**Product**
A steering servo for petrol-engined 1:5 model cars. It turns an arm to the angle that the receiver's pulse asks for.

**Buyer**
- A model-car brand that has it made under contract, 20,000 a year.
- It goes into new cars and is sold as a spare under several labels.

**Performance at 6 V**
- 2.45 N m for at least 1 s, with the steering link in any hole of the arm
- 0.7 N m for a minute at a time
- 429 degrees a second (60 degrees in 0.14 s)
- Free play at the arm: 1 degree at most
- 45 degrees each way for pulses of 1,000 to 2,000 microseconds; 80 degrees each way for owners who set wider pulses
- One-hour runs with the steering always working

**Fit**
- Opening in the car: 60.5 x 30 mm
- Four 2.6 mm tapping screws on a 68.4 x 16 mm pattern
- At most 42 mm below the mounting face
- Above it, body within 85 x 32 mm, and 32 mm high over the arm
- Output takes existing arms: 17 teeth, 7.8 mm across, M3 screw
- Links on 2 mm screws, at radii from 11 to 24 mm in steps of at most 4 mm
- Mass: 190 g at most, with arm and mounting hardware

**Supply**
- 4.8 to 6 V from the receiver, 5 A at most
- Three-way plug, 2.54 mm pitch, supply in the middle

**Environment**
- Gravel, dust, jumps, engine vibration, splashed fuel
- No water rating is claimed

**Making and owning**
- Pieces that set wiring or angle sensing must not go in the wrong way round
- Owners change gears with a cross-head screwdriver
- Flat brand field of at least 13 x 18 mm, changed without new tooling

**Cost**
- Buying price of 30 dollars at most

**Design reasoning**

**What the link and the receiver allow**

The link sets the structural loads. An arm that covers the radii from 11 to 24 mm with some spare has holes from 9.5 to 27.2 mm. At 2.45 N m the link pulls 2.45/0.0272 = 90 N in the outermost hole and 2.45/0.0095 = 258 N in the innermost.

The receiver sets the power. 5 A at 6 V is 30 W. A brushed motor of 24.4 x 25 mm has 0.8 ohm, or 0.9 ohm with bridge and lead. Pulsed at stall it can carry √(30/0.9) = 5.77 A and gives (5.77 − 0.25) x 3.6 = 19.9 mN m. A brushless motor needs six transistors where this one needs four, and rotor sensing to hold at standstill. The 30 dollar price decides for brushes.

**Getting 192 to 1 through the opening**

At an assumed 65 per cent efficiency the ratio must be 2.45/(0.0199 x 0.65) = 189. Three stages of module 0.3, 0.5 and 0.7 cannot reach it. With 1.4 mm walls in a 32 mm body, wheels can be 29 mm across, and 95:14, 57:11 and 40:11 make only 128. Four stages of 66:14, 51:14, 41:11 and 33:11 make 192.

In a straight row, their centres add up to 53.5 mm. With half the motor and half the output gear that is 78 mm, longer than the opening and the screw pattern. So the train is folded. The first and third clusters share a centre pin, and the second turns above the motor. Motor and output are then 27.5 mm apart.

The motor stands upright. Laid down, its can would stand only 0.6 mm lower, and it would need an angle drive. The second wheel is a bell, whose skirt drops over a moulded hood. The hood bridges the motor pinion and carries the second cluster's pin.

**Teeth and pins for stall**

Modules grow from 0.3 to 0.7 and faces from 1.5 to 6 mm toward the output. In the last mesh the flank force is 2.45/(0.01155 x cos 20°) = 226 N, and the pressure at the pitch point 0.418 x √(226 x 206,000/(6 x 0.99)) = 1,170 MPa. That calls for case-hardened 16MnCr5, in all three cluster pinions, the third wheel and the output gear. The first two wheels are 42CrMo4, which saves their hardening and grinding. The motor pinion is brass.

Each cluster is a wheel pressed onto the turned-down teeth of its pinion. In one piece, the hob would run into the wheel. The clusters turn on 3 mm pins of hardened 100Cr6, headed and ground, in three equal turned brass bushes and the hood.

The motor's centre distance comes from two mould halves, so that mesh is opened by 0.05 mm. The last two stages are cut for only 0.04 mm of backlash.

**Holding the output shaft**

One ball bearing sits in the deck below the gear and one in the cover above it, 20.5 mm apart. With the link on the arm's upper face, 13 mm above the upper bearing's middle, the worst loads are:

- upper: 258 x 33.5/20.5 + 120 from the mesh = 542 N
- lower: 258 x 13/20.5 + 106 = 270 N

A ball link 4 mm higher makes them 592 and 320 N. The 688-2RS is rated at 710 N static and the MR148ZZ at 386 N. Bearings set close against the gear, 10.5 mm apart, would put 258 x 17.1/10.5 + 118 = 538 N on the lower one, which is too much.

**Sensing the angle and ending the travel**

A potentiometer under the lower bearing reads the shaft directly, through a moulded acetal coupler. It costs less than a magnet and sensor chip. Its track of 220 degrees covers the 190 between stops.

The stops spare it the stall torque. A 2.5 mm spring pin in the gear meets two blocks in the deck, at 95 degrees each way. At a radius of 8.3 mm it presses with 295 N on a seat 2.1 mm wide and 3.6 mm high, or 39 MPa.

**Four case sections, one of them for heat**

At 2 A the winding makes 2² x 0.8 = 3.2 W. The middle section is therefore aluminium 6063, with a round seat for the motor. Silicone adhesive of 1.5 W/m K fills the 0.25 mm gap over some 930 mm², which costs 0.6 K. Air in that gap would cost 33 K, and a 1.7 mm nylon wall about 20 K.

The section is extruded, sawn and milled. A die casting with 1 degree of draft would widen the gap by 0.27 mm along the seat. Top cover, deck and bottom cover are moulded in PA6-GF30, since bosses, bearing seats and stops then come out of the tool. That asks for draft, cored blocks and walls of about 1.4 mm.

**Board, wires and lead**

One board lies beside the motor, between a ledge in the aluminium and posts on the bottom cover. An H-bridge drives the motor. The controller holds the supply to 5 A, cuts a blocked motor back to 2 A after 2 s, and drops to 1 A at 80 °C.

A shorted transistor could set the lead alight near petrol, so the supply passes a 7 A fuse on the board's inner face. A stall at 5 A takes 71 per cent of its rating. At 14 A it blows within 5 s. In that time a copper core of 0.33 mm², with 0.053 ohm and 1.14 J/K a metre, warms by 14² x 0.053 x 5/1.14 = 46 K.

Two motor wires and three sensor wires end in keyed plugs on the board's outer face, where they can be reached until the cover closes. The three-core lead leaves low in the end wall through a rubber grommet.

**Arm, mounts and brand field**

The arm is moulded, with four holes in each limb. Its unequal pairs give eight radii, at most 2.7 mm apart. Rubber grommets with headed brass eyelets carry the tabs. A die-cut PET label of 15.2 x 21 mm (13 x 18 asked) lies in a recess, so a new brand needs only a new label.

**Putting it together and opening it again**

Bush, short pin and lower bearing go into the deck, then the motor from below. The centre pin, first cluster, second cluster, output gear and third cluster follow from above, the gears greased. The top cover closes them in. From below come potentiometer, middle case, adhesive, board, plugs, grommet and bottom cover, and then four 45 mm screws that clamp all sections. Each of the three case joints is smeared with sealing compound before it closes.

To change gears, the owner takes off the arm and those screws. The cover lifts away, because the shaft only slides in its bearings. The bottom cover is loose then too. Both go back with fresh compound, from a sachet in the box, which isn't in the parts list yet.

A peg keys the potentiometer, and flats key the coupler. A rib holds a reversed bottom cover 2 mm open.

**Check against the brief**

*Torque:* 19.9 mN m x 192 x 0.65 = 2.48 N m for 2 s. The fuse, of some 0.01 ohm, takes 5² x 0.01 = 0.25 W of the 30 W and leaves 2.47 N m. That is under 1 per cent in hand on an assumed efficiency, so to be tested. A winding 40 K warmer has 0.125 ohm more and gives (√(29.75/1.025) − 0.25) x 3.6 x 192 x 0.65 = 2.31 N m, a miss: the motor needs less resistance at the same torque constant. After the cut to 2 A, 1.75 x 3.6 x 192 x 0.65 gives 0.79 N m on the same efficiency: to be tested.

*Speed:* (6 − 0.25 x 0.9)/0.0036/192 = 8.35 rad/s, or 479 degrees a second unloaded. That leaves 12 per cent for drag in the greased gears, and starting and stopping take time too, for which 0.14 − 60/479 leaves 0.015 s: to be worked out with the rotor's inertia, then tested.

*Free play:* the teeth alone give 0.2 + 0.07 + 0.04 + 0.02 = 0.33 degrees. With pin play and scatter of centres the estimate is just under 0.8, to be tested.

*Travel:* 95 degrees each way for the 80 asked, met. The pulse scale is firmware, to be tested.

*One-hour runs:* missed under steady load without wind, else to be tested. In still air, 3.2 W from 4,000 mm² of aluminium at 10 W/m² K means 80 K, which would set off the cut at 80 °C. Steady load needs the car's airflow or more aluminium surface; what load and air an hour's run brings must be asked of the buyer. A moving car must not lose its steering, so the controller then drops to 1 A, not to zero. That means 20 K and leaves 0.34 N m. Whether the car still steers on that must be tried.

*Fit:* met. The case is 59.5 x 29.1 mm in an opening of 60.5 x 30; the lead's sleeve stands out 4 mm and enters first, with the servo tilted. Depth is 37.8 mm of 42. Above the mounting face the body is 75.6 x 28.6 mm of 85 x 32, and 27.8 mm high of 32 over the arm's screw. Screw pattern, spline and link radii are met, but 17 teeth do not divide by four: a change to the other pair of limbs leaves neutral 5 degrees off, to be trimmed out.

*Mass:* budgeted at 149 g. The pieces add up to an estimated 170 g. Both are under 190; to be weighed.

*Supply:* the plug is met. The 5 A limit and running from 4.8 V are to be tested.

*Grit and fuel:* to be tested. The upper bearing is sealed and nylon and NBR stand fuel, but the case sections meet on plain faces. Fuel seeping in would meet the brushes' sparks, so all three joints are closed with a non-setting compound made for the joints of petrol engines. A rubber gasket would hold deck and top cover apart and upset the gears' end play; the compound lets the faces meet. Whether the joints keep fuel out, also after an owner has closed them again, is part of the test.

*Jumps and vibration:* not shown. The tabs sit in rubber, and the motor's and arm's screws have locking patches. What knocks through the link do to teeth and arm must be worked out, then tried in a car.

*Wrong assembly, brand field:* met, but missed for the soldered wire ends, which only colour tells apart. Each finished servo is first run on a supply held to a low current, which shows up swapped ends without harm to board or stops. The miss stays open until the ends are keyed too, or the buyer agrees to the run instead.

*Gear changes:* met for the three clusters and the output gear. Missed for the motor pinion, which is pressed onto a motor that is glued into the case. Question to the buyer: may deck, motor and middle case be sold as one spare?

*Price:* not costed; quotes for 20,000 a year must settle it before release. The brushed motor, potentiometer, sawn extrusion and unhardened early wheels serve it.

*Weak spots:* the second wheel sees 820 MPa at stall without case-hardening; its pitting life must be worked out, or the wheel hardened. There is no brake. Whether the fuse outlasts stall after stall of 2 s at 5 A is to be tested, and so is the heat in lead and plug between 7 and 14 A, where it may blow late or not at all. The plug's contacts are rated for 5 A peak, so the supply needs a switch that cuts off such a fault; the model has none yet. A full-speed hit on the stops is untested. At stall in the innermost hole, each mounting rubber takes about 185 N up or down, so the steering will give there. How far must be worked out from the rubbers' stiffness, and whether they last is to be tested.

design.py (build123d, millimetres) builds the pieces and their assembly, and ends with product, the parts list, where each made piece names the folder of its shop programs. Its other words: bodies: what moves as one, the first standing still; joins: how the copies of a body hold; joints: a tree, each at 0 in the pose drawn; stops: copies that meet at the end of a range; couples: gears, screws, belts and cables; cables: drawn only; order: each copy with the way it comes from, and how far; show: about six seconds of the product at work; hosted: borne by the machine named in part_of; part_of: the larger machine; in_place: wound, tied or threaded where it sits; yearly: how many are made in a year; spec: the ratings, loads, sizes and flows of such a product; drives: what moves each axis; tools: tool points with their payload. Part 1 of 2:

FILE: design.py
"""Steering servo for 1:5 model cars: motor, four spur stages, potentiometer and board in a four-part case."""
import math
from typing import NamedTuple

from build123d import *


# ---- Case. The case pieces are drawn about the middle of the footprint, with heights from the floor.
CASE_L, CASE_W, CASE_R = 59.5, 29.1, 1.2  # middle case and bottom cover
COVER_L, COVER_W, COVER_R = 59.0, 28.6, 0.9  # deck and top cover, at their widest
BASE_TOP, MIDDLE_TOP, DECK_TOP, SHOULDER = 1.6, 24.4, 35.5, 51.0
WALL, DRAFT, SIDE_DRAFT = 1.4, 1.0, 0.6
SLIP, PEG_PLAY = 0.1, 0.15  # play a side of the lips, and of the deck's pegs in the extrusion
LEAD_IN, INSIDE_R, SEAM = 0.3, 0.5, 0.2  # SEAM: the broken edges where deck and top cover meet
SCREW_X, SCREW_Y = 26.2, 11.0  # case screws
CASE_SCREW_D, CASE_SCREW_L, CASE_SCREW_HEAD = 2.5, 45.0, 4.7
SCREW_HOLE, BASE_HOLE, SCREW_PILOT, PILOT_TOP = 2.8, 2.7, 2.1, 49.4
CORNERS = [(sx * SCREW_X, sy * SCREW_Y) for sx in (-1, 1) for sy in (-1, 1)]

# ---- Middle case
GROOVES, GROOVE_Z, GROOVE_PITCH, GROOVE_W, GROOVE_DEPTH = 10, 3.2, 2.1, 1.0, 0.4
RIBS_L = 56.6  # the ribs between the grooves end short of the plain corners
SEAT_R, SEAT_WALL, SEAT_MOUTH, SEAT_LEAD_IN = 12.45, 1.5, 16.0, 0.5  # round motor seat, open toward the end wall
VOID_X, VOID_W, CHANNEL_D = 27.8, 24.8, 4.6  # inner faces and screw channels
REBATE_L, REBATE_W, REBATE_R = 56.6, 26.0, 2.5  # takes the bottom cover's lip and the board
NOTCH_W, NOTCH_TOP = 6.0, 5.2  # for the lead grommet
KEY_AT, KEY_L = (-7.0, 8.0), 4.0  # the bottom cover's key rib

# ---- Gear train, with all shafts in the middle plane
PRESSURE_ANGLE = 20


class Gear(NamedTuple):
    module: float
    teeth: int
    shift: float
    thinning: float = 0.04  # of each tooth: half the backlash

    @property
    def tip(self):
        return round(self.module * (self.teeth + 2 + 2 * self.shift), 3)

    @property
    def root(self):
        return round(self.module * (self.teeth - 2.5 + 2 * self.shift), 3)

    @property
    def pilot(self):
        """The smallest diameter of a hub that sits on these teeth: it clears their root fillets."""
        return round(self.root + 0.6 * self.module, 1)


def centres(pinion, wheel):
    return round(pinion.module * (pinion.teeth + wheel.teeth) / 2, 3)


MOTOR_PINION, WHEEL_1 = Gear(0.3, 14, 0.3), Gear(0.3, 66, -0.3)
PINION_1, WHEEL_2 = Gear(0.4, 14, 0.3), Gear(0.4, 51, -0.3)
# The last two stages are cut closer, for under 0.8 degrees of play at the horn; their centres are gauged to 0.03.
PINION_2, WHEEL_3 = Gear(0.5, 11, 0.4, 0.02), Gear(0.5, 41, -0.4, 0.02)
PINION_3, OUTPUT_GEAR = Gear(0.7, 11, 0.4, 0.02), Gear(0.7, 33, -0.4, 0.02)
SPLINE, SPLINE_GRIP = Gear(0.4, 17, 0.3, 0.02), 0.03  # 17-tooth horn spline of large servos; the horn is tight on its flanks and tips
MOTOR_EASE = 0.05  # opens the motor's mesh, whose centres come from two mould halves: it then runs 0.1 closer or wider
OUTPUT_X, MOTOR_X, IDLER_X = -centres(PINION_3, OUTPUT_GEAR), centres(MOTOR_PINION, WHEEL_1) + MOTOR_EASE, centres(PINION_2, WHEEL_3)
TRAVEL = 95  # degrees each way, to the stops
GEAR_EDGE, END_PLAY, PRESS = 0.15, 0.1, 0.04
MOTOR_PINION_Z, MOTOR_PINION_H = 32.2, 3.0
PINION_1_Z, PINION_1_H, SEAT_1_D, WHEEL_1_H = 33.4, 5.4, 5.7, 1.5
PINION_2_Z, PINION_2_H, SEAT_2_D, WHEEL_2_H = 42.0, 6.6, 6.0, 2.0
PINION_3_Z, PINION_3_H, SEAT_3_D, WHEEL_3_H = 38.9, 9.7, 8.0, 3.0
WHEEL_2_Z, BELL_D, BELL_BORE, BELL_H, BELL_WEB = 36.4, 13.6, 11.6, 8.4, 2.7
WHEEL_1_Z, WHEEL_3_Z = PINION_1_Z + END_PLAY, PINION_3_Z + PINION_3_H - END_PLAY - WHEEL_3_H
LAND_D, LAND_H, LAND_GRIP, KEY_PLAY = 8.8, 1.2, 0.03, 0.02  # the hardened third wheel is pressed onto a ground land; its broached hole keys it
SEATS_1, SEATS_2 = [(SEAT_1_D + PRESS, END_PLAY + WHEEL_1_H)], [(SEAT_2_D + PRESS, END_PLAY + BELL_WEB)]  # the turned-down teeth: diameter, and where it ends
SEATS_3 = [(SEAT_3_D - SLIP, END_PLAY + WHEEL_3_H - LAND_H), (LAND_D + LAND_GRIP, END_PLAY + WHEEL_3_H + LEAD_IN)]
THRUST_D, THRUST_H = 4.5, 0.3  # plain thrust faces inside the teeth's roots, on the first pinion and on the deck's post
PIN_BORE, PIN_PLAY = 3.0, 0.015  # ground pins in ground bores
CLOSE_IN = 0.02  # the thin first and second pinions are ground this much wider in the bore, which closes again under the pressed wheel
BUSH_D, BUSH_H, BUSH_EDGE, BUSH_PROUD, BUSH_GRIP = 5.5, 2.3, 0.2, 0.2, 0.06
LOW_BUSH_Z, HIGH_BUSH_Z = PINION_1_Z - END_PLAY - BUSH_H, PINION_3_Z + PINION_3_H + END_PLAY
CENTRE_PIN_L, IDLER_PIN_L, IDLER_PIN_Z = 19.8, 14.0, 36.8


# ---- Output gear and its bearings
class Bearing(NamedTuple):
    z: float
    outside: float
    width: float
    inner_ring: float  # its outside diameter
    outer_ring: float  # its inside diameter

    @property
    def top(self):
        return self.z + self.width


# One bearing in the deck and one in the cover, with the gear between them. At 2.45 N m, link and mesh together put on them at most
# 165 and 270 N from the horn's outermost hole, and 270 and 545 N from its innermost.
LOW_BEARING = Bearing(29.0, 14.0, 4.0, 9.4, 12.4)  # MR148ZZ, static rating 386 N
HIGH_BEARING = Bearing(49.0, 16.0, 5.0, 9.8, 14.0)  # 688-2RS, static rating 710 N; its lips keep grit out of the shaft's hole
BEARING_BORE, JOURNAL_D, BEARING_GRIP, RELIEF = 8.0, 7.98, 0.06, 0.2  # the journals are ground to f6 and slide in; the outer rings are pressed into the nylon
OUTPUT_Z, OUTPUT_H, SHAFT_TOP = 38.9, 6.0, 61.3
COLLAR_D, COLLAR_FILLET = 9.0, 0.5
COLLAR_TOP = HIGH_BEARING.z - 2 * END_PLAY  # the end play takes up the scatter of deck and cover
SPLINE_L, NECK_D, HORN_THREAD, HORN_THREAD_L, HORN_TAP_DRILL = 4.5, 5.9, 3.0, 7.5, 2.5
COUPLER_D, COUPLER_FLAT, COUPLER_H, COUPLER_FLOAT = 5.2, 2.1, 3.5, 0.1  # one flat, opposite the stop pin: it goes in one way only
SHAFT_BORE, SHAFT_BORE_TOP = 4.0, 47.0
STOP_R, STOP_D, STOP_L = 8.3, 2.5, 10.0
WEB_HOLE, WEB_HOLE_R, WEB_PLACES = 3.4, 6.8, 8  # lightening holes; the stop pin takes one of the places

# ---- Gear deck, inside
FLOOR_Z, FLOOR_TOP = 30.0, 31.8
LIP_T, LIP_H, PEG_H = 0.9, 1.0, 1.5
BLOCK_R = 2.5  # corner blocks round the case screws
HOOD_D, HOOD_ROOF, HOOD_TOP, POST_D = 9.8, 35.6, 37.2, 5.8
POST_TOP = PINION_2_Z - 2 * END_PLAY
BUSH_BOSS_D, RIB_T = 8.3, 1.1
CUP_D, CUP_Z, CUP_TOP = 17.0, 27.0, 33.1  # holds the lower bearing, and under it the potentiometer
STOP_TOP, STOP_FACE, STOP_BACK, STOP_WALL = 38.5, 0.7, 6.5, 2.4  # stop blocks, for 295 N at stall; along the case from the pin's centre
STOP_INSIDE, STOP_KNEE, STOP_OUTSIDE, STOP_SPLAY = 6.5, 9.8, 12.6, 40  # across it, and the angle at which they splay out to the wall

# ---- Motor and potentiometer
MOTOR_D, MOTOR_L, MOTOR_CAP, MOTOR_SHAFT, MOTOR_BOSS_D, MOTOR_BOSS_H = 24.4, 25.0, 2.5, 2.0, 6.4, 1.5
MOTOR_SCREW_Y, MOTOR_SCREW_D, MOTOR_TAB_Y, MOTOR_TAB_H = 8.5, 2.5, 8.0, 2.4
SPOT_FACE_D, SPOT_FACE = 5.4, 0.4  # under the motor screws' heads
POT_D, POT_H, POT_BUSH_D, POT_BUSH_H, POT_SHAFT, POT_FLAT = 13.0, 6.5, 6.0, 1.6, 3.2, 2.5
POT_EAR_Y, POT_EAR_DROP, POT_EAR_T, POT_EAR_W, POT_SCREW_D = 9.5, 2.2, 1.2, 4.6, 2.2
POT_KEY_X, POT_KEY_D = -5.0, 1.5  # a peg that lets it go on one way round only
POT_LUG_Y, POT_LUG_H, POT_PITCH = -4.5, 1.5, 1.5

# ---- Top cover
COVER_DRAFT, CEILING, STEP_TOP, EGG_TOP, BOSS_TOP = 1.5, 49.5, 52.2, 53.0, 55.2
SCALLOP_R, SCALLOP_Y, SCALLOP_SLOPE = 24.8, 10.9, 34
PAD_X0, PAD_X1, PAD_W, PAD_SLOPE = 9.8, 28.4, 25.2, 35
LABEL_X, LABEL_L, LABEL_W, LABEL_T, LABEL_R = 19.2, 15.2, 21.0, 0.2, 0.3
DISC_R, WAIST_X, WAIST_W, WAIST_R, STEP_RUN = 11.8, 5.0, 6.4, 18.5, 1.6  # round step and spine, at their top
EGG_R, EGG_TIP_X, EGG_TIP_W, BOSS_D = 8.0, 3.0, 4.4, 19.4
BLEND = 0.3  # on the edges of egg, label pad, ribs and horn
GATE_MARK_X = 7.0
TAB_Z, TAB_T, TAB_END, TAB_W, TAB_R = 39.5, 4.0, 37.8, 27.2, 2.5
MOUNT_X, MOUNT_Y, KEYHOLE_D, KEYHOLE_SLOT = 34.2, 8.0, 5.2, 3.4  # 68.4 x 16 pattern of the car's servo mount
TAB_RIB_T, TAB_RIB_END = 1.0, 35.0
TAB_RIBS = [(2.7, 3.9, 0.2), (12.95, 2.8, 0.8)]  # y, height at the wall, height at the tip
MOUNTS = [(sx * MOUNT_X, sy * MOUNT_Y) for sx in (-1, 1) for sy in (-1, 1)]

# ---- Horn
HORN_TOP, HORN_T, HUB_Z, HUB_D = 64.5, 5.0, 55.8, 12.6
ARM_ROOT, ARM_TIP_R, LINK_HOLE, LINK_PITCH, LINK_HOLES = 6.1, 3.3, 2.0, 5.0, 4
SHORT_ARM, LONG_ARM = 24.5, 27.2  # radii of the outermost holes
RING_D, RING_H, RECESS_D, HORN_WEB = 10.4, 0.6, 6.2, 1.9

# ---- Mounting hardware
GROMMET_L, GROMMET_W, GROMMET_T, GROMMET_BORE = 7.0, 8.4, 1.3, 3.2
SQUEEZE = 0.4  # of the grommets, as fitted
EYELET_D, EYELET_BORE, EYELET_RIM, EYELET_T = 3.5, 2.7, 5.4, 0.4
MOUNT_SCREW_D, MOUNT_SCREW_L = 2.6, 13.0

# ---- Board, plugs and lead
BOARD_Z, BOARD_T, BOARD_X1, BOARD_PLAY = 7.2, 1.2, -0.8, 0.15
BOARD_TOP = BOARD_Z + BOARD_T
FUSE_AT, FUSE_L, FUSE_W, FUSE_H = (-18.0, 0.0), 6.1, 2.5, 2.1  # on the board's inner face, beside the supply's pad
BOARD_PEGS, BOARD_POSTS, BOARD_PEG_HOLE = [(-3.0, -10.6), (-3.0, 10.6)], [(-25.6, -6.4), (-25.6, 6.4)], 1.6
MOTOR_SOCKET_X, MOTOR_PITCH, MOTOR_WIRE = -13.0, 2.0, 1.2
POT_SOCKET_X, POT_SOCKET_Y, POT_SOCKET_PITCH, POT_WIRE = -19.2, 8.5, 1.0, 0.8
WIRE_NOTCH_W, WIRE_NOTCH_Y = 3.8, -10.0  # the potentiometer's wires pass the board's edge here
LEAD_Z, CORE_D, LEAD_PAD_X, LEAD_PAD_PITCH, LEAD_HOLE = 3.3, 1.3, -23.2, 2.3, 1.0
SLEEVE_L, SLEEVE_FLANGE, LEAD_GRIP = 4.0, 1.1, 0.2
PLUG_AT, PLUG_HEADING, PLUG_L, PLUG_W, PLUG_T, PLUG_PITCH = (-141.0, -26.0), 0, 14.0, 7.9, 2.7, 2.54

UP = (Align.CENTER, Align.CENTER, Align.MIN)
DOWN = (Align.CENTER, Align.CENTER, Align.MAX)


def level(z):
    return Plane.XY.offset(z)


def polar(r, degrees):
    return r * math.cos(math.radians(degrees)), r * math.sin(math.radians(degrees))


def lean(height, degrees):
    return height * math.tan(math.radians(degrees))


def half_section(*points):
    """A closed (radius, z) outline, to be revolved about Z."""
    with BuildSketch(Plane.XZ) as section:
        with BuildLine():
            Polyline(*points, close=True)
        make_face()
    return section.sketch


def chamfered_ring(bore, outside, height, edge=GEAR_EDGE):
    r0, r1 = bore / 2, outside / 2
    inner = [(r0 + edge, height), (r0, height - edge), (r0, edge), (r0 + edge, 0)] if bore else [(0, height), (0, 0)]
    return half_section(*inner, (r1 - edge, 0), (r1, edge), (r1, height - edge), (r1 - edge, height))


def peg(d, height):
    """A drafted peg that stands on z = 0, with a lead-in at its tip."""
    with BuildPart() as part:
        Cone(d / 2, d / 2 - lean(height, DRAFT), height, align=UP)
        chamfer(part.edges().sort_by(Axis.Z)[-1], LEAD_IN)
    return part.part


def flatted(d, flat):
    """A circle with one flat, which faces +X at that distance from its centre."""
    with BuildSketch() as outline:
        Circle(d / 2)
        with Locations((flat, 0)):
            Rectangle(d, d, align=(Align.MIN, Align.CENTER), mode=Mode.SUBTRACT)
    return outline.sketch


def star(gear, outside, z=0.0):
    """The outline of involute teeth that end at that diameter. A tooth stands on +X."""
    angle, pitch_r, step = math.radians(PRESSURE_ANGLE), gear.module * gear.teeth / 2, 360 / gear.teeth
    base_r, root_r, tip_r = pitch_r * math.cos(angle), gear.root / 2, outside / 2
    involute = lambda a: math.tan(a) - a
    at_base = (math.pi / 2 + 2 * gear.shift * math.tan(angle) - gear.thinning / gear.module) / gear.teeth + involute(angle)
    half = lambda r: math.degrees(at_base - involute(math.acos(min(base_r / r, 1))))
    start_r = max(base_r, root_r)
    radii = [start_r + (tip_r - start_r) * share for share in (0, 0.12, 0.35, 0.65, 1)]
    with BuildLine() as tooth:
        for side in (1, -1):
            Spline(*[polar(r, side * half(r)) for r in radii])
            if root_r < base_r:
                Line(polar(root_r, side * half(base_r)), polar(base_r, side * half(base_r)))
        ThreePointArc(polar(tip_r, -half(tip_r)), (tip_r, 0), polar(tip_r, half(tip_r)))
        ThreePointArc(polar(root_r, half(start_r)), polar(root_r, step / 2), polar(root_r, step - half(start_r)))
    rim = Wire([edge.rotate(Axis.Z, k * step) for k in range(gear.teeth) for edge in tooth.edges()])
    with BuildSketch(level(z)) as outline:
        add(Face(rim))
    return outline.sketch


def tooth_gaps(gear, z=0.0):
    """What the hob takes from a blank: all between the teeth and a circle round them."""
    with BuildSketch(level(z)) as gaps:
        Circle(gear.tip / 2 + 1)
        add(star(gear, gear.tip + 0.04), mode=Mode.SUBTRACT)
    return gaps.sketch


def seat_hole(pinion, seat_d, grip=PRESS / 2):
    """A wheel's broached hole: the form of its pinion's turned-down teeth, so much tighter on their flanks."""
    return star(pinion._replace(thinning=pinion.thinning + grip), seat_d)


def case_room(mouth, floor, wall):
    """A drafted room in the deck or the top cover, with a block left in each corner for a case screw."""
    with BuildPart() as room:
        with BuildSketch(level(mouth)):
            Rectangle(COVER_L - 2 * wall, COVER_W - 2 * wall)
            with GridLocations(2 * (SCREW_X + BLOCK_R), 2 * (SCREW_Y + BLOCK_R), 2, 2):
                RectangleRounded(4 * BLOCK_R, 4 * BLOCK_R, BLOCK_R - 0.6, mode=Mode.SUBTRACT)
        extrude(amount=floor - mouth, taper=SIDE_DRAFT)
        rising = room.edges().filter_by(lambda edge: edge.bounding_box().size.Z > 1)
        at_walls = rising.filter_by(lambda edge: abs(edge.center().X) > COVER_L / 2 - wall - 0.3 or abs(edge.center().Y) > COVER_W / 2 - wall - 0.3)
        fillet(at_walls + room.edges().filter_by_position(Axis.Z, floor - 0.01, floor + 0.01), INSIDE_R)
    return room.part


def scallops(drop=0.0):
    """The two cones that scoop the cover's shoulders."""
    height = 5.0
    with BuildPart() as cones:
        with Locations(*[(0, side * (SCALLOP_Y + SCALLOP_R), SHOULDER - drop) for side in (-1, 1)]):
            Cone(SCALLOP_R - height / 2 / lean(1, SCALLOP_SLOPE), SCALLOP_R + height / 2 / lean(1, SCALLOP_SLOPE), height, rotation=(0, 0, 180))
    return cones.part


def step_outline(z, grow):
    """The round step about the output, and the waisted spine that runs from it to the label pad."""
    disc_r, waist_r, waist_y = DISC_R + grow, WAIST_R - grow, WAIST_W / 2 + WAIST_R
    bearing = math.degrees(math.atan2(waist_y, WAIST_X - OUTPUT_X))
    dx, dy = polar(disc_r, bearing)
    end_x = PAD_X0 + 2
    end_y = waist_y - math.sqrt(waist_r ** 2 - (end_x - WAIST_X) ** 2)
    with BuildSketch(level(z)) as step:
        with BuildLine():
            ThreePointArc((OUTPUT_X + dx, dy), (OUTPUT_X - disc_r, 0), (OUTPUT_X + dx, -dy))
            for side in (1, -1):
                ThreePointArc((OUTPUT_X + dx, side * dy), (WAIST_X, side * (waist_y - waist_r)), (end_x, side * end_y))
            Line((end_x, end_y), (end_x, -end_y))
        make_face()
    return step.sketch


def egg_outline(z, shrink):
    """The egg-shaped step that covers the output bearing and the centre bush."""
    r, tip_x, tip_y = EGG_R - shrink, EGG_TIP_X - shrink, EGG_TIP_W / 2 - shrink
    with BuildSketch(level(z)) as egg:
        with BuildLine():
            ThreePointArc((OUTPUT_X, r), (OUTPUT_X - r, 0), (OUTPUT_X, -r))
            for side in (1, -1):
                TangentArc((OUTPUT_X, side * r), (tip_x, side * tip_y), tangent=(1, 0))
            Line((tip_x, tip_y), (tip_x, -tip_y))
        make_face()
    return egg.sketch


def sloping_rib(x0, x1, y, z, high, low, thick):
    """A drafted rib along X that stands on z and falls from high at x0 to low at x1, with a rounded crest."""
    with BuildPart() as rib:
        with BuildSketch(level(z)):
            with Locations(((x0 + x1) / 2, y)):
                Rectangle(x1 - x0, thick)
        extrude(amount=high + 1, taper=SIDE_DRAFT)
        split(bisect_by=Plane((x0, y, z + high), z_dir=(high - low, 0, x1 - x0)), keep=Keep.BOTTOM)
        fillet(rib.edges().filter_by(lambda edge: edge.length > 2 * thick and edge.bounding_box().min.Z > z + low / 2), BLEND)
    return rib.part


def top_cover_room():
    """The gear room: it follows the scallops, rises under the pad and the round step, and leaves the bosses."""
    inner = STEP_TOP - LABEL_T - WALL
    with BuildPart() as room:
        add(case_room(DECK_TOP, CEILING, WALL))
        add(scallops(drop=WALL + 0.2), mode=Mode.SUBTRACT)
        with BuildSketch(level(CEILING)):
            with Locations(((PAD_X0 + PAD_X1) / 2 - 1.2, 0)):
                RectangleRounded(PAD_X1 - PAD_X0 - 7.4, PAD_W - 4.6, 1.5)
            with Locations((IDLER_X, 0)):
                Circle(BUSH_BOSS_D / 2 - 0.3, mode=Mode.SUBTRACT)
        extrude(amount=inner - CEILING)
        with BuildSketch(level(CEILING)):
            with Locations((OUTPUT_X, 0)):
                Circle(DISC_R - 0.8)
                Circle(BOSS_D / 2, mode=Mode.SUBTRACT)
        extrude(amount=inner - CEILING)
        with Locations((0, 0, inner), (IDLER_X, 0, inner)):  # bush bosses
            Cylinder(BUSH_BOSS_D / 2, inner - HIGH_BUSH_Z - BUSH_PROUD, align=DOWN, mode=Mode.SUBTRACT)
        with Locations((OUTPUT_X, 0, inner)):  # the bearing's seat
            Cylinder(BOSS_D / 2, inner - HIGH_BUSH_Z - BUSH_PROUD, align=DOWN, mode=Mode.SUBTRACT)
        with BuildSketch(level(DECK_TOP)):  # lead-in for the deck's lips
            Rectangle(COVER_L - 2 * (WALL - LEAD_IN), 2 * (SCREW_Y - BLOCK_R))
            Rectangle(2 * (SCREW_X - BLOCK_R), COVER_W - 2 * (WALL - LEAD_IN))
        extrude(amount=LIP_H / 2, taper=40)
    return room.part


def make_top_cover():
    tab_top = TAB_Z + TAB_T
    with BuildPart() as pad:
        with BuildSketch(level(SHOULDER)):
            with Locations(((PAD_X0 + PAD_X1) / 2, 0)):
                Rectangle(PAD_X1 - PAD_X0, PAD_W)
        extrude(amount=STEP_TOP - SHOULDER, taper=PAD_SLOPE)
        fillet(pad.edges().filter_by_position(Axis.Z, SHOULDER + 0.1, STEP_TOP + 0.1), 2 * BLEND)
    with BuildPart() as egg:
        loft([egg_outline(STEP_TOP, 0), egg_outline(EGG_TOP, 0.3)], ruled=True)
        fillet(egg.faces().sort_by(Axis.Z)[-1].edges(), BLEND)
    with BuildPart() as boss:  # under the horn
        with Locations((OUTPUT_X, 0, STEP_TOP)):
            Cone(BOSS_D / 2, BOSS_D / 2 - lean(BOSS_TOP - STEP_TOP, 3), BOSS_TOP - STEP_TOP, align=UP)
        fillet(boss.edges().sort_by(Axis.Z)[-1], 2 * BLEND)
    with BuildPart() as cover:
        with BuildSketch(level(TAB_Z)) as widest:
            RectangleRounded(COVER_L, COVER_W, COVER_R)
        extrude(amount=SHOULDER - TAB_Z, taper=COVER_DRAFT)
        fillet(cover.faces().sort_by(Axis.Z)[-1].edges(), 0.4)
        extrude(widest.sketch, amount=DECK_TOP - TAB_Z, taper=SIDE_DRAFT)
        chamfer(cover.faces().sort_by(Axis.Z)[0].edges(), SEAM)
        add(scallops(), mode=Mode.SUBTRACT)

        # Round step with its spine, label pad, egg and output boss
        loft([step_outline(SHOULDER, STEP_RUN), step_outline(STEP_TOP, 0)], ruled=True)
        add([pad.part, egg.part, boss.part])
        with Locations((LABEL_X, 0, STEP_TOP)):
            Box(LABEL_L + 0.2, LABEL_W + 0.2, LABEL_T, align=DOWN, mode=Mode.SUBTRACT)
        with Locations((GATE_MARK_X, 0, STEP_TOP)):
            Cone(0.7, 0.9, 0.2, align=DOWN, mode=Mode.SUBTRACT)

        # Mounting tabs with keyholes and ribs
        with BuildSketch(level(TAB_Z)):
            RectangleRounded(2 * TAB_END, TAB_W, TAB_R)
        extrude(amount=TAB_T, taper=DRAFT)
        with BuildSketch(level(tab_top)):
            with GridLocations(2 * TAB_END, 2 * MOUNT_Y, 2, 2):
                Rectangle(2 * (TAB_END - MOUNT_X), KEYHOLE_SLOT)
        extrude(amount=-TAB_T, taper=SIDE_DRAFT, mode=Mode.SUBTRACT)
        with Locations(*[(x, y, TAB_Z) for x, y in MOUNTS]):
            Cone(KEYHOLE_D / 2 - 0.02, KEYHOLE_D / 2 + 0.02, TAB_T, align=UP, mode=Mode.SUBTRACT)
        with BuildSketch(level(TAB_Z)):  # cored from below
            with Locations((MOUNT_X - 0.8, 0), (0.8 - MOUNT_X, 0)):
                RectangleRounded(5.6, 5.6, 1)
        extrude(amount=TAB_T / 2, mode=Mode.SUBTRACT)
        for y, high, low in TAB_RIBS:
            for side in (1, -1):
                with PolarLocations(0, 2):
                    add(sloping_rib(COVER_L / 2 - 0.5, TAB_RIB_END, side * y, tab_top, high, low, TAB_RIB_T))

        # Inside
        add(top_cover_room(), mode=Mode.SUBTRACT)
        mouth, top = HIGH_BUSH_Z + BUSH_PROUD, HIGH_BEARING.top
        seat_r, relief_r, hole_r = (HIGH_BEARING.outside - BEARING_GRIP) / 2, HIGH_BEARING.outer_ring / 2, BEARING_BORE / 2 + 0.2
        with BuildPart(mode=Mode.PRIVATE) as seat:
            revolve(half_section((0, mouth), (seat_r + LEAD_IN, mouth), (seat_r, mouth + LEAD_IN), (seat_r, top), (relief_r, top),
                                 (relief_r, top + RELIEF), (hole_r, top + RELIEF), (hole_r, BOSS_TOP), (0, BOSS_TOP)))
        with Locations((OUTPUT_X, 0)):
            add(seat.part, mode=Mode.SUBTRACT)
        with Locations((0, 0, HIGH_BUSH_Z + BUSH_PROUD), (IDLER_X, 0, HIGH_BUSH_Z + BUSH_PROUD)):
            Cylinder((BUSH_D - BUSH_GRIP) / 2, BUSH_H - BUSH_PROUD, align=UP, mode=Mode.SUBTRACT)
            Cone(BUSH_D / 2 + 0.15, BUSH_D / 2 - 0.15, LEAD_IN, align=UP, mode=Mode.SUBTRACT)
        with Locations(*[(x, y, DECK_TOP) for x, y in CORNERS]):
            Cone(SCREW_PILOT / 2 + 0.03, SCREW_PILOT / 2 - 0.1, PILOT_TOP - DECK_TOP, align=UP, mode=Mode.SUBTRACT)
            Cone(SCREW_HOLE / 2, SCREW_PILOT / 2 - 0.1, 0.8, align=UP, mode=Mode.SUBTRACT)
    return cover.part


def hood_pocket():
    """Grips the motor's boss without play, and houses the motor pinion."""
    with BuildPart() as pocket:
        r = (MOTOR_BOSS_D - PRESS) / 2
        revolve(half_section((0, FLOOR_Z), (r + LEAD_IN, FLOOR_Z), (r, FLOOR_Z + LEAD_IN), (r, FLOOR_TOP), (r - lean(HOOD_ROOF - FLOOR_TOP, 3), HOOD_ROOF), (0, HOOD_ROOF)))
    return pocket.part


def stop_block():
    """A block that splays out to the deck's side wall, with a round seat for the stop pin, and its core from below; drawn about the output axis."""
    x, y = polar(STOP_R, 180 - TRAVEL)
    face, back, way_r = x + STOP_FACE, x + STOP_BACK, LOW_BEARING.outside / 2 + LEAD_IN
    with BuildPart() as block:
        with BuildSketch(level(FLOOR_TOP)):
            Polygon((face, STOP_INSIDE), (back, STOP_INSIDE), (back + lean(STOP_OUTSIDE - STOP_INSIDE, STOP_SPLAY), STOP_OUTSIDE),
                    (face - lean(STOP_OUTSIDE - STOP_KNEE, STOP_SPLAY), STOP_OUTSIDE), (face, STOP_KNEE), align=None)
        extrude(amount=STOP_TOP - FLOOR_TOP, taper=SIDE_DRAFT)
        with Locations((0, 0, FLOOR_TOP)):  # the lower bearing's way in
            Cone(way_r, way_r + 0.07, STOP_TOP - FLOOR_TOP, align=UP, mode=Mode.SUBTRACT)
        with Locations((x, y, FLOOR_TOP)):
            Cone(STOP_D / 2 - 0.04, STOP_D / 2 + 0.03, STOP_TOP - FLOOR_TOP, align=UP, mode=Mode.SUBTRACT)
    front, inside, outside = x + STOP_D / 2 + STOP_WALL, STOP_INSIDE + STOP_WALL, STOP_OUTSIDE - LIP_T
    with BuildPart() as core:
        with BuildSketch(level(FLOOR_Z)):
            Polygon((front, inside), (back, inside), (back + lean(outside - inside, STOP_SPLAY), outside), (x, outside), (front, STOP_KNEE), align=None)
        extrude(amount=STOP_TOP - STOP_WALL - FLOOR_Z, taper=SIDE_DRAFT)
        fillet(core.edges().filter_by_position(Axis.Z, FLOOR_Z + 1, STOP_TOP), INSIDE_R)
    return block.part, core.part


def make_gear_deck():
    with BuildPart() as hood:  # bridges the motor pinion and carries the short pin; cut back all the way up, so that the first wheel passes
        with Locations((MOTOR_X, 0, FLOOR_TOP)):
            Cone(HOOD_D / 2, HOOD_D / 2 - lean(HOOD_TOP - FLOOR_TOP, DRAFT), HOOD_TOP - FLOOR_TOP, align=UP)
        with Locations((IDLER_X, 0, HOOD_TOP)):
            Cone(POST_D / 2, POST_D / 2 - 0.08, POST_TOP - THRUST_H - HOOD_TOP, align=UP)
        with Locations((IDLER_X, 0, POST_TOP)):
            Cone(THRUST_D / 2 + THRUST_H, THRUST_D / 2, THRUST_H, align=DOWN)
        with Locations((0, 0, FLOOR_TOP)):
            Cone(WHEEL_1.tip / 2 + 0.2, WHEEL_1.tip / 2 + 0.3, POST_TOP - FLOOR_TOP, align=UP, mode=Mode.SUBTRACT)
    cup_r, seat_r, relief_r, pilot_r = CUP_D / 2, (LOW_BEARING.outside - BEARING_GRIP) / 2, LOW_BEARING.outer_ring / 2, (POT_BUSH_D + SLIP) / 2
    with BuildPart() as cup:
        revolve(half_section((0, CUP_Z), (cup_r - 0.05, CUP_Z), (cup_r, FLOOR_Z), (cup_r, FLOOR_TOP), (cup_r - 0.05, CUP_TOP), (0, CUP_TOP)))
    with BuildPart() as bore:  # the lower bearing's seat and the potentiometer's pilot, in line from one core
        floor = LOW_BEARING.z - RELIEF
        revolve(half_section((0, CUP_Z), (pilot_r + LEAD_IN, CUP_Z), (pilot_r, CUP_Z + LEAD_IN), (pilot_r, floor), (relief_r, floor), (relief_r, LOW_BEARING.z),
                             (seat_r, LOW_BEARING.z), (seat_r, CUP_TOP - LEAD_IN), (seat_r + LEAD_IN, CUP_TOP), (0, CUP_TOP)))
        with Locations((POT_KEY_X, 0, CUP_Z)):
            Cylinder(POT_KEY_D / 2 + SLIP, floor - CUP_Z, align=UP)
    with BuildPart() as lips:  # they locate the top cover
        with BuildSketch(level(DECK_TOP)):
            Rectangle(COVER_L - 2 * (WALL + SLIP), COVER_W - 2 * (WALL + SLIP))
        extrude(amount=LIP_H, taper=2)
        chamfer(lips.faces().sort_by(Axis.Z)[-1].edges(), LEAD_IN)
        with BuildSketch(level(DECK_TOP)):
            Rectangle(COVER_L - 2 * (WALL + SLIP + LIP_T), COVER_W - 2 * (WALL + SLIP + LIP_T))
            with GridLocations(2 * SCREW_X, 2 * SCREW_Y, 2, 2):
                Rectangle(2 * (BLOCK_R + 0.4), 2 * (BLOCK_R + 0.4))
        extrude(amount=LIP_H, mode=Mode.SUBTRACT)
    stop, stop_core = stop_block()
    with BuildPart() as deck:
        with BuildSketch(level(DECK_TOP)):
            RectangleRounded(COVER_L, COVER_W, COVER_R)
        extrude(amount=MIDDLE_TOP - DECK_TOP, taper=SIDE_DRAFT)
        chamfer(deck.faces().sort_by(Axis.Z)[-1].edges(), SEAM)
        add(case_room(MIDDLE_TOP, FLOOR_Z, WALL + 0.1), mode=Mode.SUBTRACT)
        add(case_room(DECK_TOP, FLOOR_TOP, WALL + SLIP + LIP_T), mode=Mode.SUBTRACT)
        add(lips.part)
        with Locations(*[Location((x, y, MIDDLE_TOP), (180, 0, 0)) for x, y in CORNERS]):  # the pegs enter the middle case's channels
            add(peg(CHANNEL_D - 2 * PEG_PLAY, PEG_H))

        # Under the floor: a cross rib and the potentiometer's bosses
        with BuildSketch(level(FLOOR_Z)):
            with Locations((MOTOR_X - SEAT_R - RIB_T, 0)):
                Rectangle(RIB_T, COVER_W - 2 * WALL)
        extrude(amount=-3.5, taper=SIDE_DRAFT)
        with Locations(*[(OUTPUT_X, side * POT_EAR_Y, CUP_Z - POT_EAR_DROP) for side in (1, -1)]):
            Cone(POT_EAR_W / 2 - 0.06, POT_EAR_W / 2, FLOOR_Z - CUP_Z + POT_EAR_DROP, align=UP)

        # Bearing cup, stops, hood and centre bush
        with Locations((OUTPUT_X, 0)):
            add([cup.part, stop, stop.mirror(Plane.XZ)])
            add([bore.part, stop_core, stop_core.mirror(Plane.XZ)], mode=Mode.SUBTRACT)
        add(hood.part)
        with Locations((MOTOR_X, 0)):
            add(hood_pocket(), mode=Mode.SUBTRACT)
        bush_top = LOW_BUSH_Z + BUSH_H - BUSH_PROUD
        with Locations((0, 0, bush_top)):
            Cylinder(BUSH_BOSS_D / 2, bush_top - FLOOR_TOP, align=DOWN)
            Cylinder((BUSH_D - BUSH_GRIP) / 2, BUSH_H - BUSH_PROUD, align=DOWN, mode=Mode.SUBTRACT)
            Cone(BUSH_D / 2 - 0.15, BUSH_D / 2 + 0.15, LEAD_IN, align=DOWN, mode=Mode.SUBTRACT)
        with Locations((IDLER_X, 0, POST_TOP)):
            Cylinder(PIN_BORE / 2, POST_TOP - IDLER_PIN_Z, align=DOWN, mode=Mode.SUBTRACT)
            Cone(PIN_BORE / 2 - 0.15, PIN_BORE / 2 + 0.15, LEAD_IN, align=DOWN, mode=Mode.SUBTRACT)

        # Screw holes
        with Locations(*[(OUTPUT_X, side * POT_EAR_Y, CUP_Z - POT_EAR_DROP) for side in (1, -1)]):
            Cylinder(0.82 * POT_SCREW_D / 2, 6, align=UP, mode=Mode.SUBTRACT)
            Cone(POT_SCREW_D / 2 + 0.1, POT_SCREW_D / 2 - 0.3, 0.5, align=UP, mode=Mode.SUBTRACT)
        with Locations(*[(MOTOR_X, side * MOTOR_SCREW_Y, FLOOR_Z) for side in (1, -1)]):
            Cylinder(SCREW_HOLE / 2, FLOOR_TOP - FLOOR_Z, align=UP, mode=Mode.SUBTRACT)
            with Locations((0, 0, FLOOR_TOP - FLOOR_Z)):
                Cone(SPOT_FACE_D / 2 - 0.1, SPOT_FACE_D / 2, SPOT_FACE, align=DOWN, mode=Mode.SUBTRACT)
        with Locations(*[(x, y, DECK_TOP) for x, y in CORNERS]):
            Cone(SCREW_HOLE / 2 - 0.08, SCREW_HOLE / 2 + 0.06, DECK_TOP - MIDDLE_TOP + PEG_H, align=DOWN, mode=Mode.SUBTRACT)
    return deck.part


def middle_case_section():
    """The extruded section: a room for the board, a round seat for the motor, a channel in each corner, and a pad for the ribs on each side."""
    with BuildSketch() as board_room:
        with Locations((-VOID_X, 0)):
            Rectangle(VOID_X + MOTOR_X, VOID_W, align=(Align.MIN, Align.CENTER))
        with Locations((MOTOR_X, 0)):
            Circle(SEAT_R + SEAT_WALL, mode=Mode.SUBTRACT)
        fillet(board_room.vertices().group_by(Axis.X)[-1], 1.2)
    with BuildSketch() as motor_room:
        with Locations((MOTOR_X, 0)):
            Circle(SEAT_R)
        with Locations((VOID_X, 0)):
            Rectangle(VOID_X - MOTOR_X, SEAT_MOUTH, align=(Align.MAX, Align.CENTER))
            Rectangle(CHANNEL_D - 1.4, 2 * SCREW_Y, align=(Align.MAX, Align.CENTER))
    with BuildSketch() as section:
        RectangleRounded(CASE_L, CASE_W - 2 * GROOVE_DEPTH, CASE_R)
        Rectangle(RIBS_L, CASE_W)
        add([board_room.sketch, motor_room.sketch], mode=Mode.SUBTRACT)
        with Locations(*CORNERS):
            Circle(CHANNEL_D / 2, mode=Mode.SUBTRACT)
    return section.sketch


def make_middle_case():
    with BuildPart() as case:
        with BuildSketch(level(BASE_TOP)):
            add(middle_case_section())
        extrude(amount=MIDDLE_TOP - BASE_TOP)
        with BuildSketch(level(BASE_TOP)):
            RectangleRounded(REBATE_L, REBATE_W, REBATE_R)
        extrude(amount=BOARD_TOP - BASE_TOP, mode=Mode.SUBTRACT)
        with Locations((-CASE_L / 2, 0, BASE_TOP)):
            Box(6, NOTCH_W, NOTCH_TOP - BASE_TOP, align=UP, mode=Mode.SUBTRACT)
        with Locations(*[(0, side * CASE_W / 2, GROOVE_Z + k * GROOVE_PITCH) for side in (1, -1) for k in range(GROOVES)]):  # cooling grooves
            Box(CASE_L + 2, 2 * GROOVE_DEPTH, GROOVE_W, mode=Mode.SUBTRACT)

        # Lead-ins of the motor seat, the channels and the rebate
        with Locations((MOTOR_X, 0, MIDDLE_TOP)):
            Cone(SEAT_R - 1, SEAT_R + SEAT_LEAD_IN, SEAT_LEAD_IN + 1, align=DOWN, mode=Mode.SUBTRACT)
        with Locations(*[Location((x, y, z), (turn, 0, 0)) for x, y in CORNERS for z, turn in ((MIDDLE_TOP, 0), (BASE_TOP, 180))]):
            Cone(CHANNEL_D / 2 - 1, CHANNEL_D / 2 + LEAD_IN, LEAD_IN + 1, align=DOWN, mode=Mode.SUBTRACT)
        with BuildSketch(level(BASE_TOP)):
            RectangleRounded(REBATE_L + 2 * LEAD_IN, REBATE_W + 2 * LEAD_IN, REBATE_R + LEAD_IN)
        extrude(amount=1, taper=45, mode=Mode.SUBTRACT)
    return case.part


def make_bottom_cover():
    lip_l, lip_w, post_r = REBATE_L - 2 * SLIP, REBATE_W - 2 * SLIP, 1.5
    with BuildPart() as cover:
        with BuildSketch(level(BASE_TOP)):
            RectangleRounded(CASE_L, CASE_W, COVER_R)
        extrude(amount=-BASE_TOP, taper=2)
        chamfer(cover.faces().sort_by(Axis.Z)[0].edges(), 0.4)

        # Inside: lip, screw bosses, and posts that hold the board on its ledge
        with BuildSketch(level(BASE_TOP)):
            RectangleRounded(lip_l, lip_w, REBATE_R)
            RectangleRounded(lip_l - 2, lip_w - 2, REBATE_R - 1, mode=Mode.SUBTRACT)
            with Locations((-lip_l / 2, 0)):
                Rectangle(6, NOTCH_W + 2 * SLEEVE_FLANGE + 0.4, mode=Mode.SUBTRACT)
        extrude(amount=PEG_H, taper=2)
        chamfer(cover.faces().sort_by(Axis.Z)[-1].edges(), LEAD_IN)
        with Locations(*[(x, y, BASE_TOP) for x, y in CORNERS]):
            add(peg(CHANNEL_D - 2 * SLIP, 2 * PEG_H))
        with BuildSketch(level(BASE_TOP)):  # key rib: the wrong way round it stands on the motor, and the cover gapes by 2
            with Locations(KEY_AT):
                SlotOverall(KEY_L, RIB_T + 0.2)
        extrude(amount=BOARD_Z - 0.2 - BASE_TOP, taper=SIDE_DRAFT)
        with Locations(*[(x, y, BASE_TOP) for x, y in BOARD_PEGS + BOARD_POSTS]):
            Cone(post_r, post_r - 0.1, BOARD_Z - BASE_TOP, align=UP)
        with Locations(*[(x, y, BOARD_Z) for x, y in BOARD_PEGS]):
            Cone(BOARD_PEG_HOLE / 2 - SLIP, BOARD_PEG_HOLE / 2 - 0.25, BOARD_T - 0.2, align=UP)
        with Locations(*CORNERS):
            Cylinder(BASE_HOLE / 2, BOARD_Z, align=UP, mode=Mode.SUBTRACT)
            Cone(CASE_SCREW_HEAD / 2 + 0.1, 0.1, CASE_SCREW_HEAD / 2, align=UP, mode=Mode.SUBTRACT)
    return cover.part


def horn_outline(z, inset):
    """Four tapered arms, the longer pair across the case."""
    tip_r = ARM_TIP_R - inset
    with BuildSketch(level(z)) as cross:
        with BuildLine():
            for k, reach in enumerate((SHORT_ARM, LONG_ARM) * 2):
                run = reach - ARM_ROOT
                flank = math.degrees(math.asin((ARM_ROOT - inset - tip_r) / math.hypot(run, ARM_ROOT - inset - tip_r)))
                dx, dy = polar(tip_r, 90 - flank)
                root = ARM_ROOT - inset
                points = [Vector(p).rotate(Axis.Z, 90 * k) for p in ((root, -root), (reach + dx, -dy), (reach + tip_r, 0), (reach + dx, dy), (root, root))]
                Line(*points[:2])
                ThreePointArc(*points[1:4])
                Line(*points[3:])
        make_face()
    return cross.sketch


def make_horn():
    """Drawn about the output axis, with z = 0 on the end of the shaft."""
    top, bottom = HORN_TOP - SHAFT_TOP, HUB_Z - SHAFT_TOP
    under = top - HORN_T
    with BuildPart() as horn:
        loft([horn_outline(under, lean(HORN_T, DRAFT)), horn_outline(top, 0)], ruled=True)
        fillet(horn.faces().sort_by(Axis.Z)[-1].edges(), BLEND)
        extrude(horn_outline(under, 1.6), amount=2, mode=Mode.SUBTRACT)  # cored from below
        with Locations((0, 0, bottom)):
            Cone(HUB_D / 2 - lean(under + 2 - bottom, DRAFT), HUB_D / 2, under + 2 - bottom, align=UP)
        with Locations((0, 0, top)):
            Cone(RING_D / 2, RING_D / 2 - 0.2, RING_H, align=UP)
        with Locations((0, 0, HORN_WEB)):
            Cone(RECESS_D / 2 - 0.1, RECESS_D / 2, top + RING_H - HORN_WEB, align=UP, mode=Mode.SUBTRACT)
        Cylinder(HORN_THREAD / 2 + 0.1, HORN_WEB, align=UP, mode=Mode.SUBTRACT)

        # Socket for the 17-tooth spline, with a lead-in
        extrude(star(SPLINE._replace(thinning=SPLINE.thinning + SPLINE_GRIP), SPLINE.tip - SPLINE_GRIP), amount=-SPLINE_L, mode=Mode.SUBTRACT)
        Cylinder(SPLINE.pilot / 2, SPLINE_L, align=DOWN, mode=Mode.SUBTRACT)
        mouth_r = SPLINE.tip / 2 + 0.1
        revolve(half_section((0, bottom), (mouth_r + 0.4, bottom), (mouth_r, -SPLINE_L), (mouth_r - 1.2, 0.6 - SPLINE_L), (0, 0.6 - SPLINE_L)), mode=Mode.SUBTRACT)
        for turn, reach in ((0, SHORT_ARM), (90, LONG_ARM)):
            for k in range(LINK_HOLES):
                with PolarLocations(reach - k * LINK_PITCH, 2, start_angle=turn):
                    Cylinder(LINK_HOLE / 2, 2 * HORN_T, mode=Mode.SUBTRACT)
    return horn.part


def make_label():
    with BuildPart() as label:
        with BuildSketch():
            RectangleRounded(LABEL_L, LABEL_W, LABEL_R)
        extrude(amount=LABEL_T)
    return label.part


def output_profile(spare=0.0):
    """The output gear's outside as (radius, z): from the end of the spline down to the gear, and from the lower end up to it. spare: left on the journals for grinding."""
    spline_r, neck_r, journal_r, collar_r, gear_r = SPLINE.tip / 2, NECK_D / 2, JOURNAL_D / 2, COLLAR_D / 2, OUTPUT_GEAR.tip / 2
    gear_top, high, low = OUTPUT_Z + OUTPUT_H, HIGH_BEARING, LOW_BEARING
    upper = [(spline_r - LEAD_IN, SHAFT_TOP), (spline_r, SHAFT_TOP - LEAD_IN), (spline_r, SHAFT_TOP - SPLINE_L), (neck_r, SHAFT_TOP - SPLINE_L), (neck_r, high.top),
             (journal_r - LEAD_IN, high.top), (journal_r + spare, high.top - LEAD_IN - spare), (journal_r + spare, COLLAR_TOP), (collar_r, COLLAR_TOP), (collar_r, gear_top),
             (gear_r - LEAD_IN, gear_top), (gear_r, gear_top - LEAD_IN)]
    lower = [(journal_r - LEAD_IN, low.z), (journal_r + spare, low.z + LEAD_IN + spare), (journal_r + spare, low.top), (collar_r, low.top), (collar_r, OUTPUT_Z),
             (gear_r - LEAD_IN, OUTPUT_Z), (gear_r, OUTPUT_Z + LEAD_IN)]
    return [[(r, z - low.z) for r, z in side] for side in (upper, lower)]


def web_holes():
    return [polar(WEB_HOLE_R, 180 + k * 360 / WEB_PLACES) for k in range(1, WEB_PLACES)]


def make_output_gear():
    """z = 0 is the shaft's lower end."""
    top, gear_z, bore_top = (z - LOW_BEARING.z for z in (SHAFT_TOP, OUTPUT_Z, SHAFT_BORE_TOP))
    bore_r, core_r, mouth_r = SHAFT_BORE / 2, HORN_TAP_DRILL / 2, COUPLER_D / 2 + LEAD_IN
    upper, lower = output_profile()
    with BuildPart() as gear:
        with BuildSketch(Plane.XZ) as section:
            with BuildLine():
                Polyline(*upper, *lower[::-1], (mouth_r, 0), (bore_r, mouth_r - bore_r), (bore_r, bore_top), (core_r, bore_top + lean(bore_r - core_r, 20)),
                         (core_r, top - HORN_THREAD_L), (HORN_THREAD / 2, top - HORN_THREAD_L), (HORN_THREAD / 2, top), close=True)
            make_face()
            fillet([section.vertices().sort_by_distance((COLLAR_D / 2, z))[0] for z in (gear_z, gear_z + OUTPUT_H)], COLLAR_FILLET)
        revolve()
        extrude(tooth_gaps(OUTPUT_GEAR, gear_z), amount=OUTPUT_H, mode=Mode.SUBTRACT)
        extrude(tooth_gaps(SPLINE, top), amount=-SPLINE_L, mode=Mode.SUBTRACT)
        extrude(flatted(COUPLER_D, COUPLER_FLAT), amount=COUPLER_H, mode=Mode.SUBTRACT)
        with Locations((-STOP_R, 0, gear_z)):
            Cylinder(STOP_D / 2, OUTPUT_H, align=UP, mode=Mode.SUBTRACT)
        with Locations(*[(x, y, gear_z) for x, y in web_holes()]):
            Cylinder(WEB_HOLE / 2, OUTPUT_H, align=UP, mode=Mode.SUBTRACT)
    return gear.part


def pinion_profile(gear, height, seats, hub=0.0):
    """A pinion's outside as (radius, z), from the end that takes the wheel at z = 0. hub: the height of a plain thrust face on the other end."""
    tip_r, teeth_top, start, steps = gear.tip / 2, height - hub, 0, []
    for d, end in seats:
        steps += [(d / 2 - GEAR_EDGE, start), (d / 2, start + GEAR_EDGE), (d / 2, end)]
        start = end
    thrust = [(THRUST_D / 2, teeth_top), (THRUST_D / 2, height - 0.1), (THRUST_D / 2 - 0.1, height)] if hub else []
    return [*steps, (tip_r, start), (tip_r, teeth_top - GEAR_EDGE), (tip_r - GEAR_EDGE, teeth_top), *thrust]


def pinion(gear, height, seats, hub=0.0, close_in=0.0):
    r = (PIN_BORE + close_in) / 2
    with BuildPart() as part:
        revolve(half_section(*pinion_profile(gear, height, seats, hub), (r + GEAR_EDGE, height), (r, height - GEAR_EDGE), (r, GEAR_EDGE), (r + GEAR_EDGE, 0)))
        extrude(tooth_gaps(gear), amount=height, mode=Mode.SUBTRACT)
    return part.part


def make_first_pinion():
    return pinion(PINION_1, PINION_1_H, SEATS_1, THRUST_H, close_in=CLOSE_IN)


def make_second_pinion():
    return pinion(PINION_2, PINION_2_H, SEATS_2, close_in=CLOSE_IN)


def make_third_pinion():
    return pinion(PINION_3, PINION_3_H, SEATS_3)


def make_first_wheel():
    with BuildPart() as wheel:
        revolve(chamfered_ring(PINION_1.pilot, WHEEL_1.tip, WHEEL_1_H))
        extrude(tooth_gaps(WHEEL_1), amount=WHEEL_1_H, mode=Mode.SUBTRACT)
        extrude(seat_hole(PINION_1, SEAT_1_D), amount=WHEEL_1_H, mode=Mode.SUBTRACT)
    return wheel.part


def make_third_wheel():
    with BuildPart() as wheel:
        revolve(chamfered_ring(PINION_3.pilot, WHEEL_3.tip, WHEEL_3_H))
        revolve(half_section((0, 0), (LAND_D / 2 + GEAR_EDGE, 0), (LAND_D / 2, GEAR_EDGE), (LAND_D / 2, LAND_H), (0, LAND_H)), mode=Mode.SUBTRACT)
        extrude(tooth_gaps(WHEEL_3), amount=WHEEL_3_H, mode=Mode.SUBTRACT)
        extrude(seat_hole(PINION_3, SEAT_3_D, -KEY_PLAY), amount=WHEEL_3_H, mode=Mode.SUBTRACT)
    return wheel.part


def bell_profile():
    """The second wheel's outside as (radius, z), from the top of its bell down."""
    bell_r, tip_r = BELL_D / 2, WHEEL_2.tip / 2
    return [(bell_r - LEAD_IN, BELL_H), (bell_r, BELL_H - LEAD_IN), (bell_r, WHEEL_2_H), (tip_r - GEAR_EDGE, WHEEL_2_H),
            (tip_r, WHEEL_2_H - GEAR_EDGE), (tip_r, GEAR_EDGE), (tip_r - GEAR_EDGE, 0)]


def make_second_wheel():
    pilot_r = PINION_2.pilot / 2
    with BuildPart() as bell:
        revolve(half_section(*bell_profile(), (BELL_BORE / 2 + LEAD_IN, 0), (BELL_BORE / 2, LEAD_IN), (BELL_BORE / 2, BELL_H - BELL_WEB),
                             (pilot_r, BELL_H - BELL_WEB), (pilot_r, BELL_H - LEAD_IN), (pilot_r + LEAD_IN, BELL_H)))
        extrude(tooth_gaps(WHEEL_2), amount=WHEEL_2_H, mode=Mode.SUBTRACT)
        extrude(seat_hole(PINION_2, SEAT_2_D), amount=BELL_H, mode=Mode.SUBTRACT)
    return bell.part


def make_motor_pinion():
    with BuildPart() as part:
        revolve(chamfered_ring(MOTOR_SHAFT, MOTOR_PINION.tip, MOTOR_PINION_H))
        extrude(tooth_gaps(MOTOR_PINION), amount=MOTOR_PINION_H, mode=Mode.SUBTRACT)
    return part.part


def turned_ring(bore, outside, height, edge):
    with BuildPart() as part:
        revolve(chamfered_ring(bore, outside, height, edge))
    return part.part


def make_pin_bush():
    return turned_ring(PIN_BORE, BUSH_D, BUSH_H, BUSH_EDGE)


def make_centre_pin():
    return turned_ring(0, PIN_BORE - PIN_PLAY, CENTRE_PIN_L, LEAD_IN)

def make_idler_pin():
    return turned_ring(0, PIN_BORE - PIN_PLAY, IDLER_PIN_L, LEAD_IN)


def make_coupler():
    """Keys the potentiometer's shaft to the output. Its hole is snug across the flat and lets the shaft float along it."""
    with BuildPart() as coupler:
        extrude(flatted(COUPLER_D + PRESS, COUPLER_FLAT + PRESS / 2), amount=COUPLER_H)
        chamfer(coupler.faces().sort_by(Axis.Z)[-1].edges(), LEAD_IN)
        with BuildSketch():
            SlotCenterToCenter(2 * COUPLER_FLOAT, POT_SHAFT, rotation=90)
            with Locations((POT_FLAT - POT_SHAFT / 2, 0)):
                Rectangle(POT_SHAFT, 2 * POT_SHAFT, align=(Align.MIN, Align.CENTER), mode=Mode.SUBTRACT)
        extrude(amount=COUPLER_H, mode=Mode.SUBTRACT)
        Cone(POT_SHAFT / 2 + 0.2, POT_SHAFT / 2 - 0.8, 1, align=UP, mode=Mode.SUBTRACT)
    return coupler.part


def make_tab_grommet():
    """Two square pads and a round waist; z = 0 is the middle of the tab."""
    with BuildPart() as grommet:
        with Locations((0, 0, (TAB_T + GROMMET_T) / 2), (0, 0, -(TAB_T + GROMMET_T) / 2)):
            Box(GROMMET_L, GROMMET_W, GROMMET_T)
        fillet(grommet.edges().filter_by(Axis.Z), 0.5)
        fillet(grommet.faces().sort_by(Axis.Z)[0].edges() + grommet.faces().sort_by(Axis.Z)[-1].edges(), 0.4)
        Cylinder((KEYHOLE_D + SQUEEZE / 2) / 2, TAB_T)
        Cylinder(GROMMET_BORE / 2, TAB_T + 2 * GROMMET_T, mode=Mode.SUBTRACT)
    return grommet.part


def eyelet_profile():
    top, r = TAB_T + 2 * GROMMET_T - SQUEEZE, EYELET_D / 2
    return [(EYELET_BORE / 2, -EYELET_T), (EYELET_RIM / 2, -EYELET_T), (EYELET_RIM / 2, 0), (r + 0.15, 0), (r, 0.15), (r, top - 0.3), (r - 0.1, top), (EYELET_BORE / 2, top)]


def make_eyelet():
    with BuildPart() as eyelet:
        revolve(half_section(*eyelet_profile()))
    return eyelet.part


def make_lead_grommet():
    """Sits in the end wall's notch, with a flange on each side of the wall; the origin is on the lead, in the wall's outer face."""
    wall, low, high = (CASE_L - REBATE_L) / 2, BASE_TOP - LEAD_Z, NOTCH_TOP - LEAD_Z
    with BuildPart() as grommet:
        with Locations((wall / 2, 0, low)):
            Box(wall, NOTCH_W + SQUEEZE, high - low + SQUEEZE, align=UP)
        with Locations((-SLEEVE_FLANGE / 2, 0, low), (wall + SLEEVE_FLANGE / 2, 0, low)):
            Box(SLEEVE_FLANGE, NOTCH_W + 2 * SLEEVE_FLANGE, high - low + SLEEVE_FLANGE, align=UP)
        with BuildSketch(Plane.YZ.offset(-SLEEVE_FLANGE)):
            RectangleRounded(NOTCH_W + 0.2, -2 * low - 0.1, 1)
        extrude(amount=SLEEVE_FLANGE - SLEEVE_L, taper=2)
        with BuildSketch(Plane.YZ):
            SlotOverall(3 * CORE_D - LEAD_GRIP, CORE_D - LEAD_GRIP)
        extrude(amount=SLEEVE_L, both=True, mode=Mode.SUBTRACT)
    return grommet.part


def board_outline():
    x0, half = BOARD_PLAY - REBATE_L / 2, REBATE_W / 2 - BOARD_PLAY
    with BuildSketch() as outline:
        with Locations((x0, 0)):
            Rectangle(BOARD_X1 - x0, 2 * half, align=(Align.MIN, Align.CENTER))
        with Locations(*[(-SCREW_X - 1, side * (SCREW_Y + 1)) for side in (1, -1)]):  # clear of the case screws
            RectangleRounded(6, 6, 1.5, mode=Mode.SUBTRACT)
        with Locations((POT_SOCKET_X, WIRE_NOTCH_Y)):
            RectangleRounded(WIRE_NOTCH_W, 6, 0.5, align=(Align.CENTER, Align.MAX), mode=Mode.SUBTRACT)
    return outline.sketch


def make_board():
    with BuildPart() as board:
        extrude(board_outline(), amount=BOARD_T)
        with Locations(*BOARD_PEGS):
            Cylinder(BOARD_PEG_HOLE / 2, BOARD_T, align=UP, mode=Mode.SUBTRACT)
        with Locations(*[(LEAD_PAD_X, k * LEAD_PAD_PITCH) for k in (-1, 0, 1)]):
            Cylinder(LEAD_HOLE / 2, BOARD_T, align=UP, mode=Mode.SUBTRACT)
    return board.part


# ---- Bought parts
def make_motor_can():
    """The front face lies on z = 0."""
    with BuildPart() as can:
        Cylinder(MOTOR_D / 2, MOTOR_L - MOTOR_CAP, align=DOWN)
        fillet(can.edges().sort_by(Axis.Z)[-1], 0.9)
        with Locations((0, 0, -MOTOR_L)):
            Cylinder(MOTOR_D / 2 - 0.4, MOTOR_CAP, align=UP)
            Cylinder(MOTOR_BOSS_D / 2, MOTOR_BOSS_H, align=DOWN)
            with Locations((0, MOTOR_TAB_Y), (0, -MOTOR_TAB_Y)):
                Box(2.4, 0.4, MOTOR_TAB_H, align=DOWN)
        Cylinder(MOTOR_BOSS_D / 2, MOTOR_BOSS_H, align=UP)
        with Locations((0, 0, MOTOR_BOSS_H)):
            Cylinder(MOTOR_SHAFT / 2 + 0.03, MOTOR_L, align=DOWN, mode=Mode.SUBTRACT)
        with Locations((0, MOTOR_SCREW_Y), (0, -MOTOR_SCREW_Y)):
            Cylinder(MOTOR_SCREW_D / 2, 3.5, align=DOWN, mode=Mode.SUBTRACT)
    return can.part


def make_motor_shaft():
    with BuildPart() as shaft:
        with Locations((0, 0, MOTOR_PINION_Z + MOTOR_PINION_H - FLOOR_Z)):
            Cylinder(MOTOR_SHAFT / 2, MOTOR_L + 3.6, align=DOWN)
            Cylinder((MOTOR_SHAFT + 0.04) / 2, MOTOR_PINION_H, align=DOWN)  # knurled for the pinion
        chamfer(shaft.edges().sort_by(Axis.Z)[-1], 0.2)
    return shaft.part


def make_motor_bedding():
    """The film between the motor's can and its seat, which carries the heat to the ribbed case."""
    with BuildPart() as film:
        with BuildSketch(level(BOARD_TOP)):
            Circle(SEAT_R)
            Circle(MOTOR_D / 2, mode=Mode.SUBTRACT)
            Rectangle(MOTOR_D, SEAT_MOUTH, align=(Align.MIN, Align.CENTER), mode=Mode.SUBTRACT)
        extrude(amount=MIDDLE_TOP - SEAT_LEAD_IN - BOARD_TOP)
    return film.part
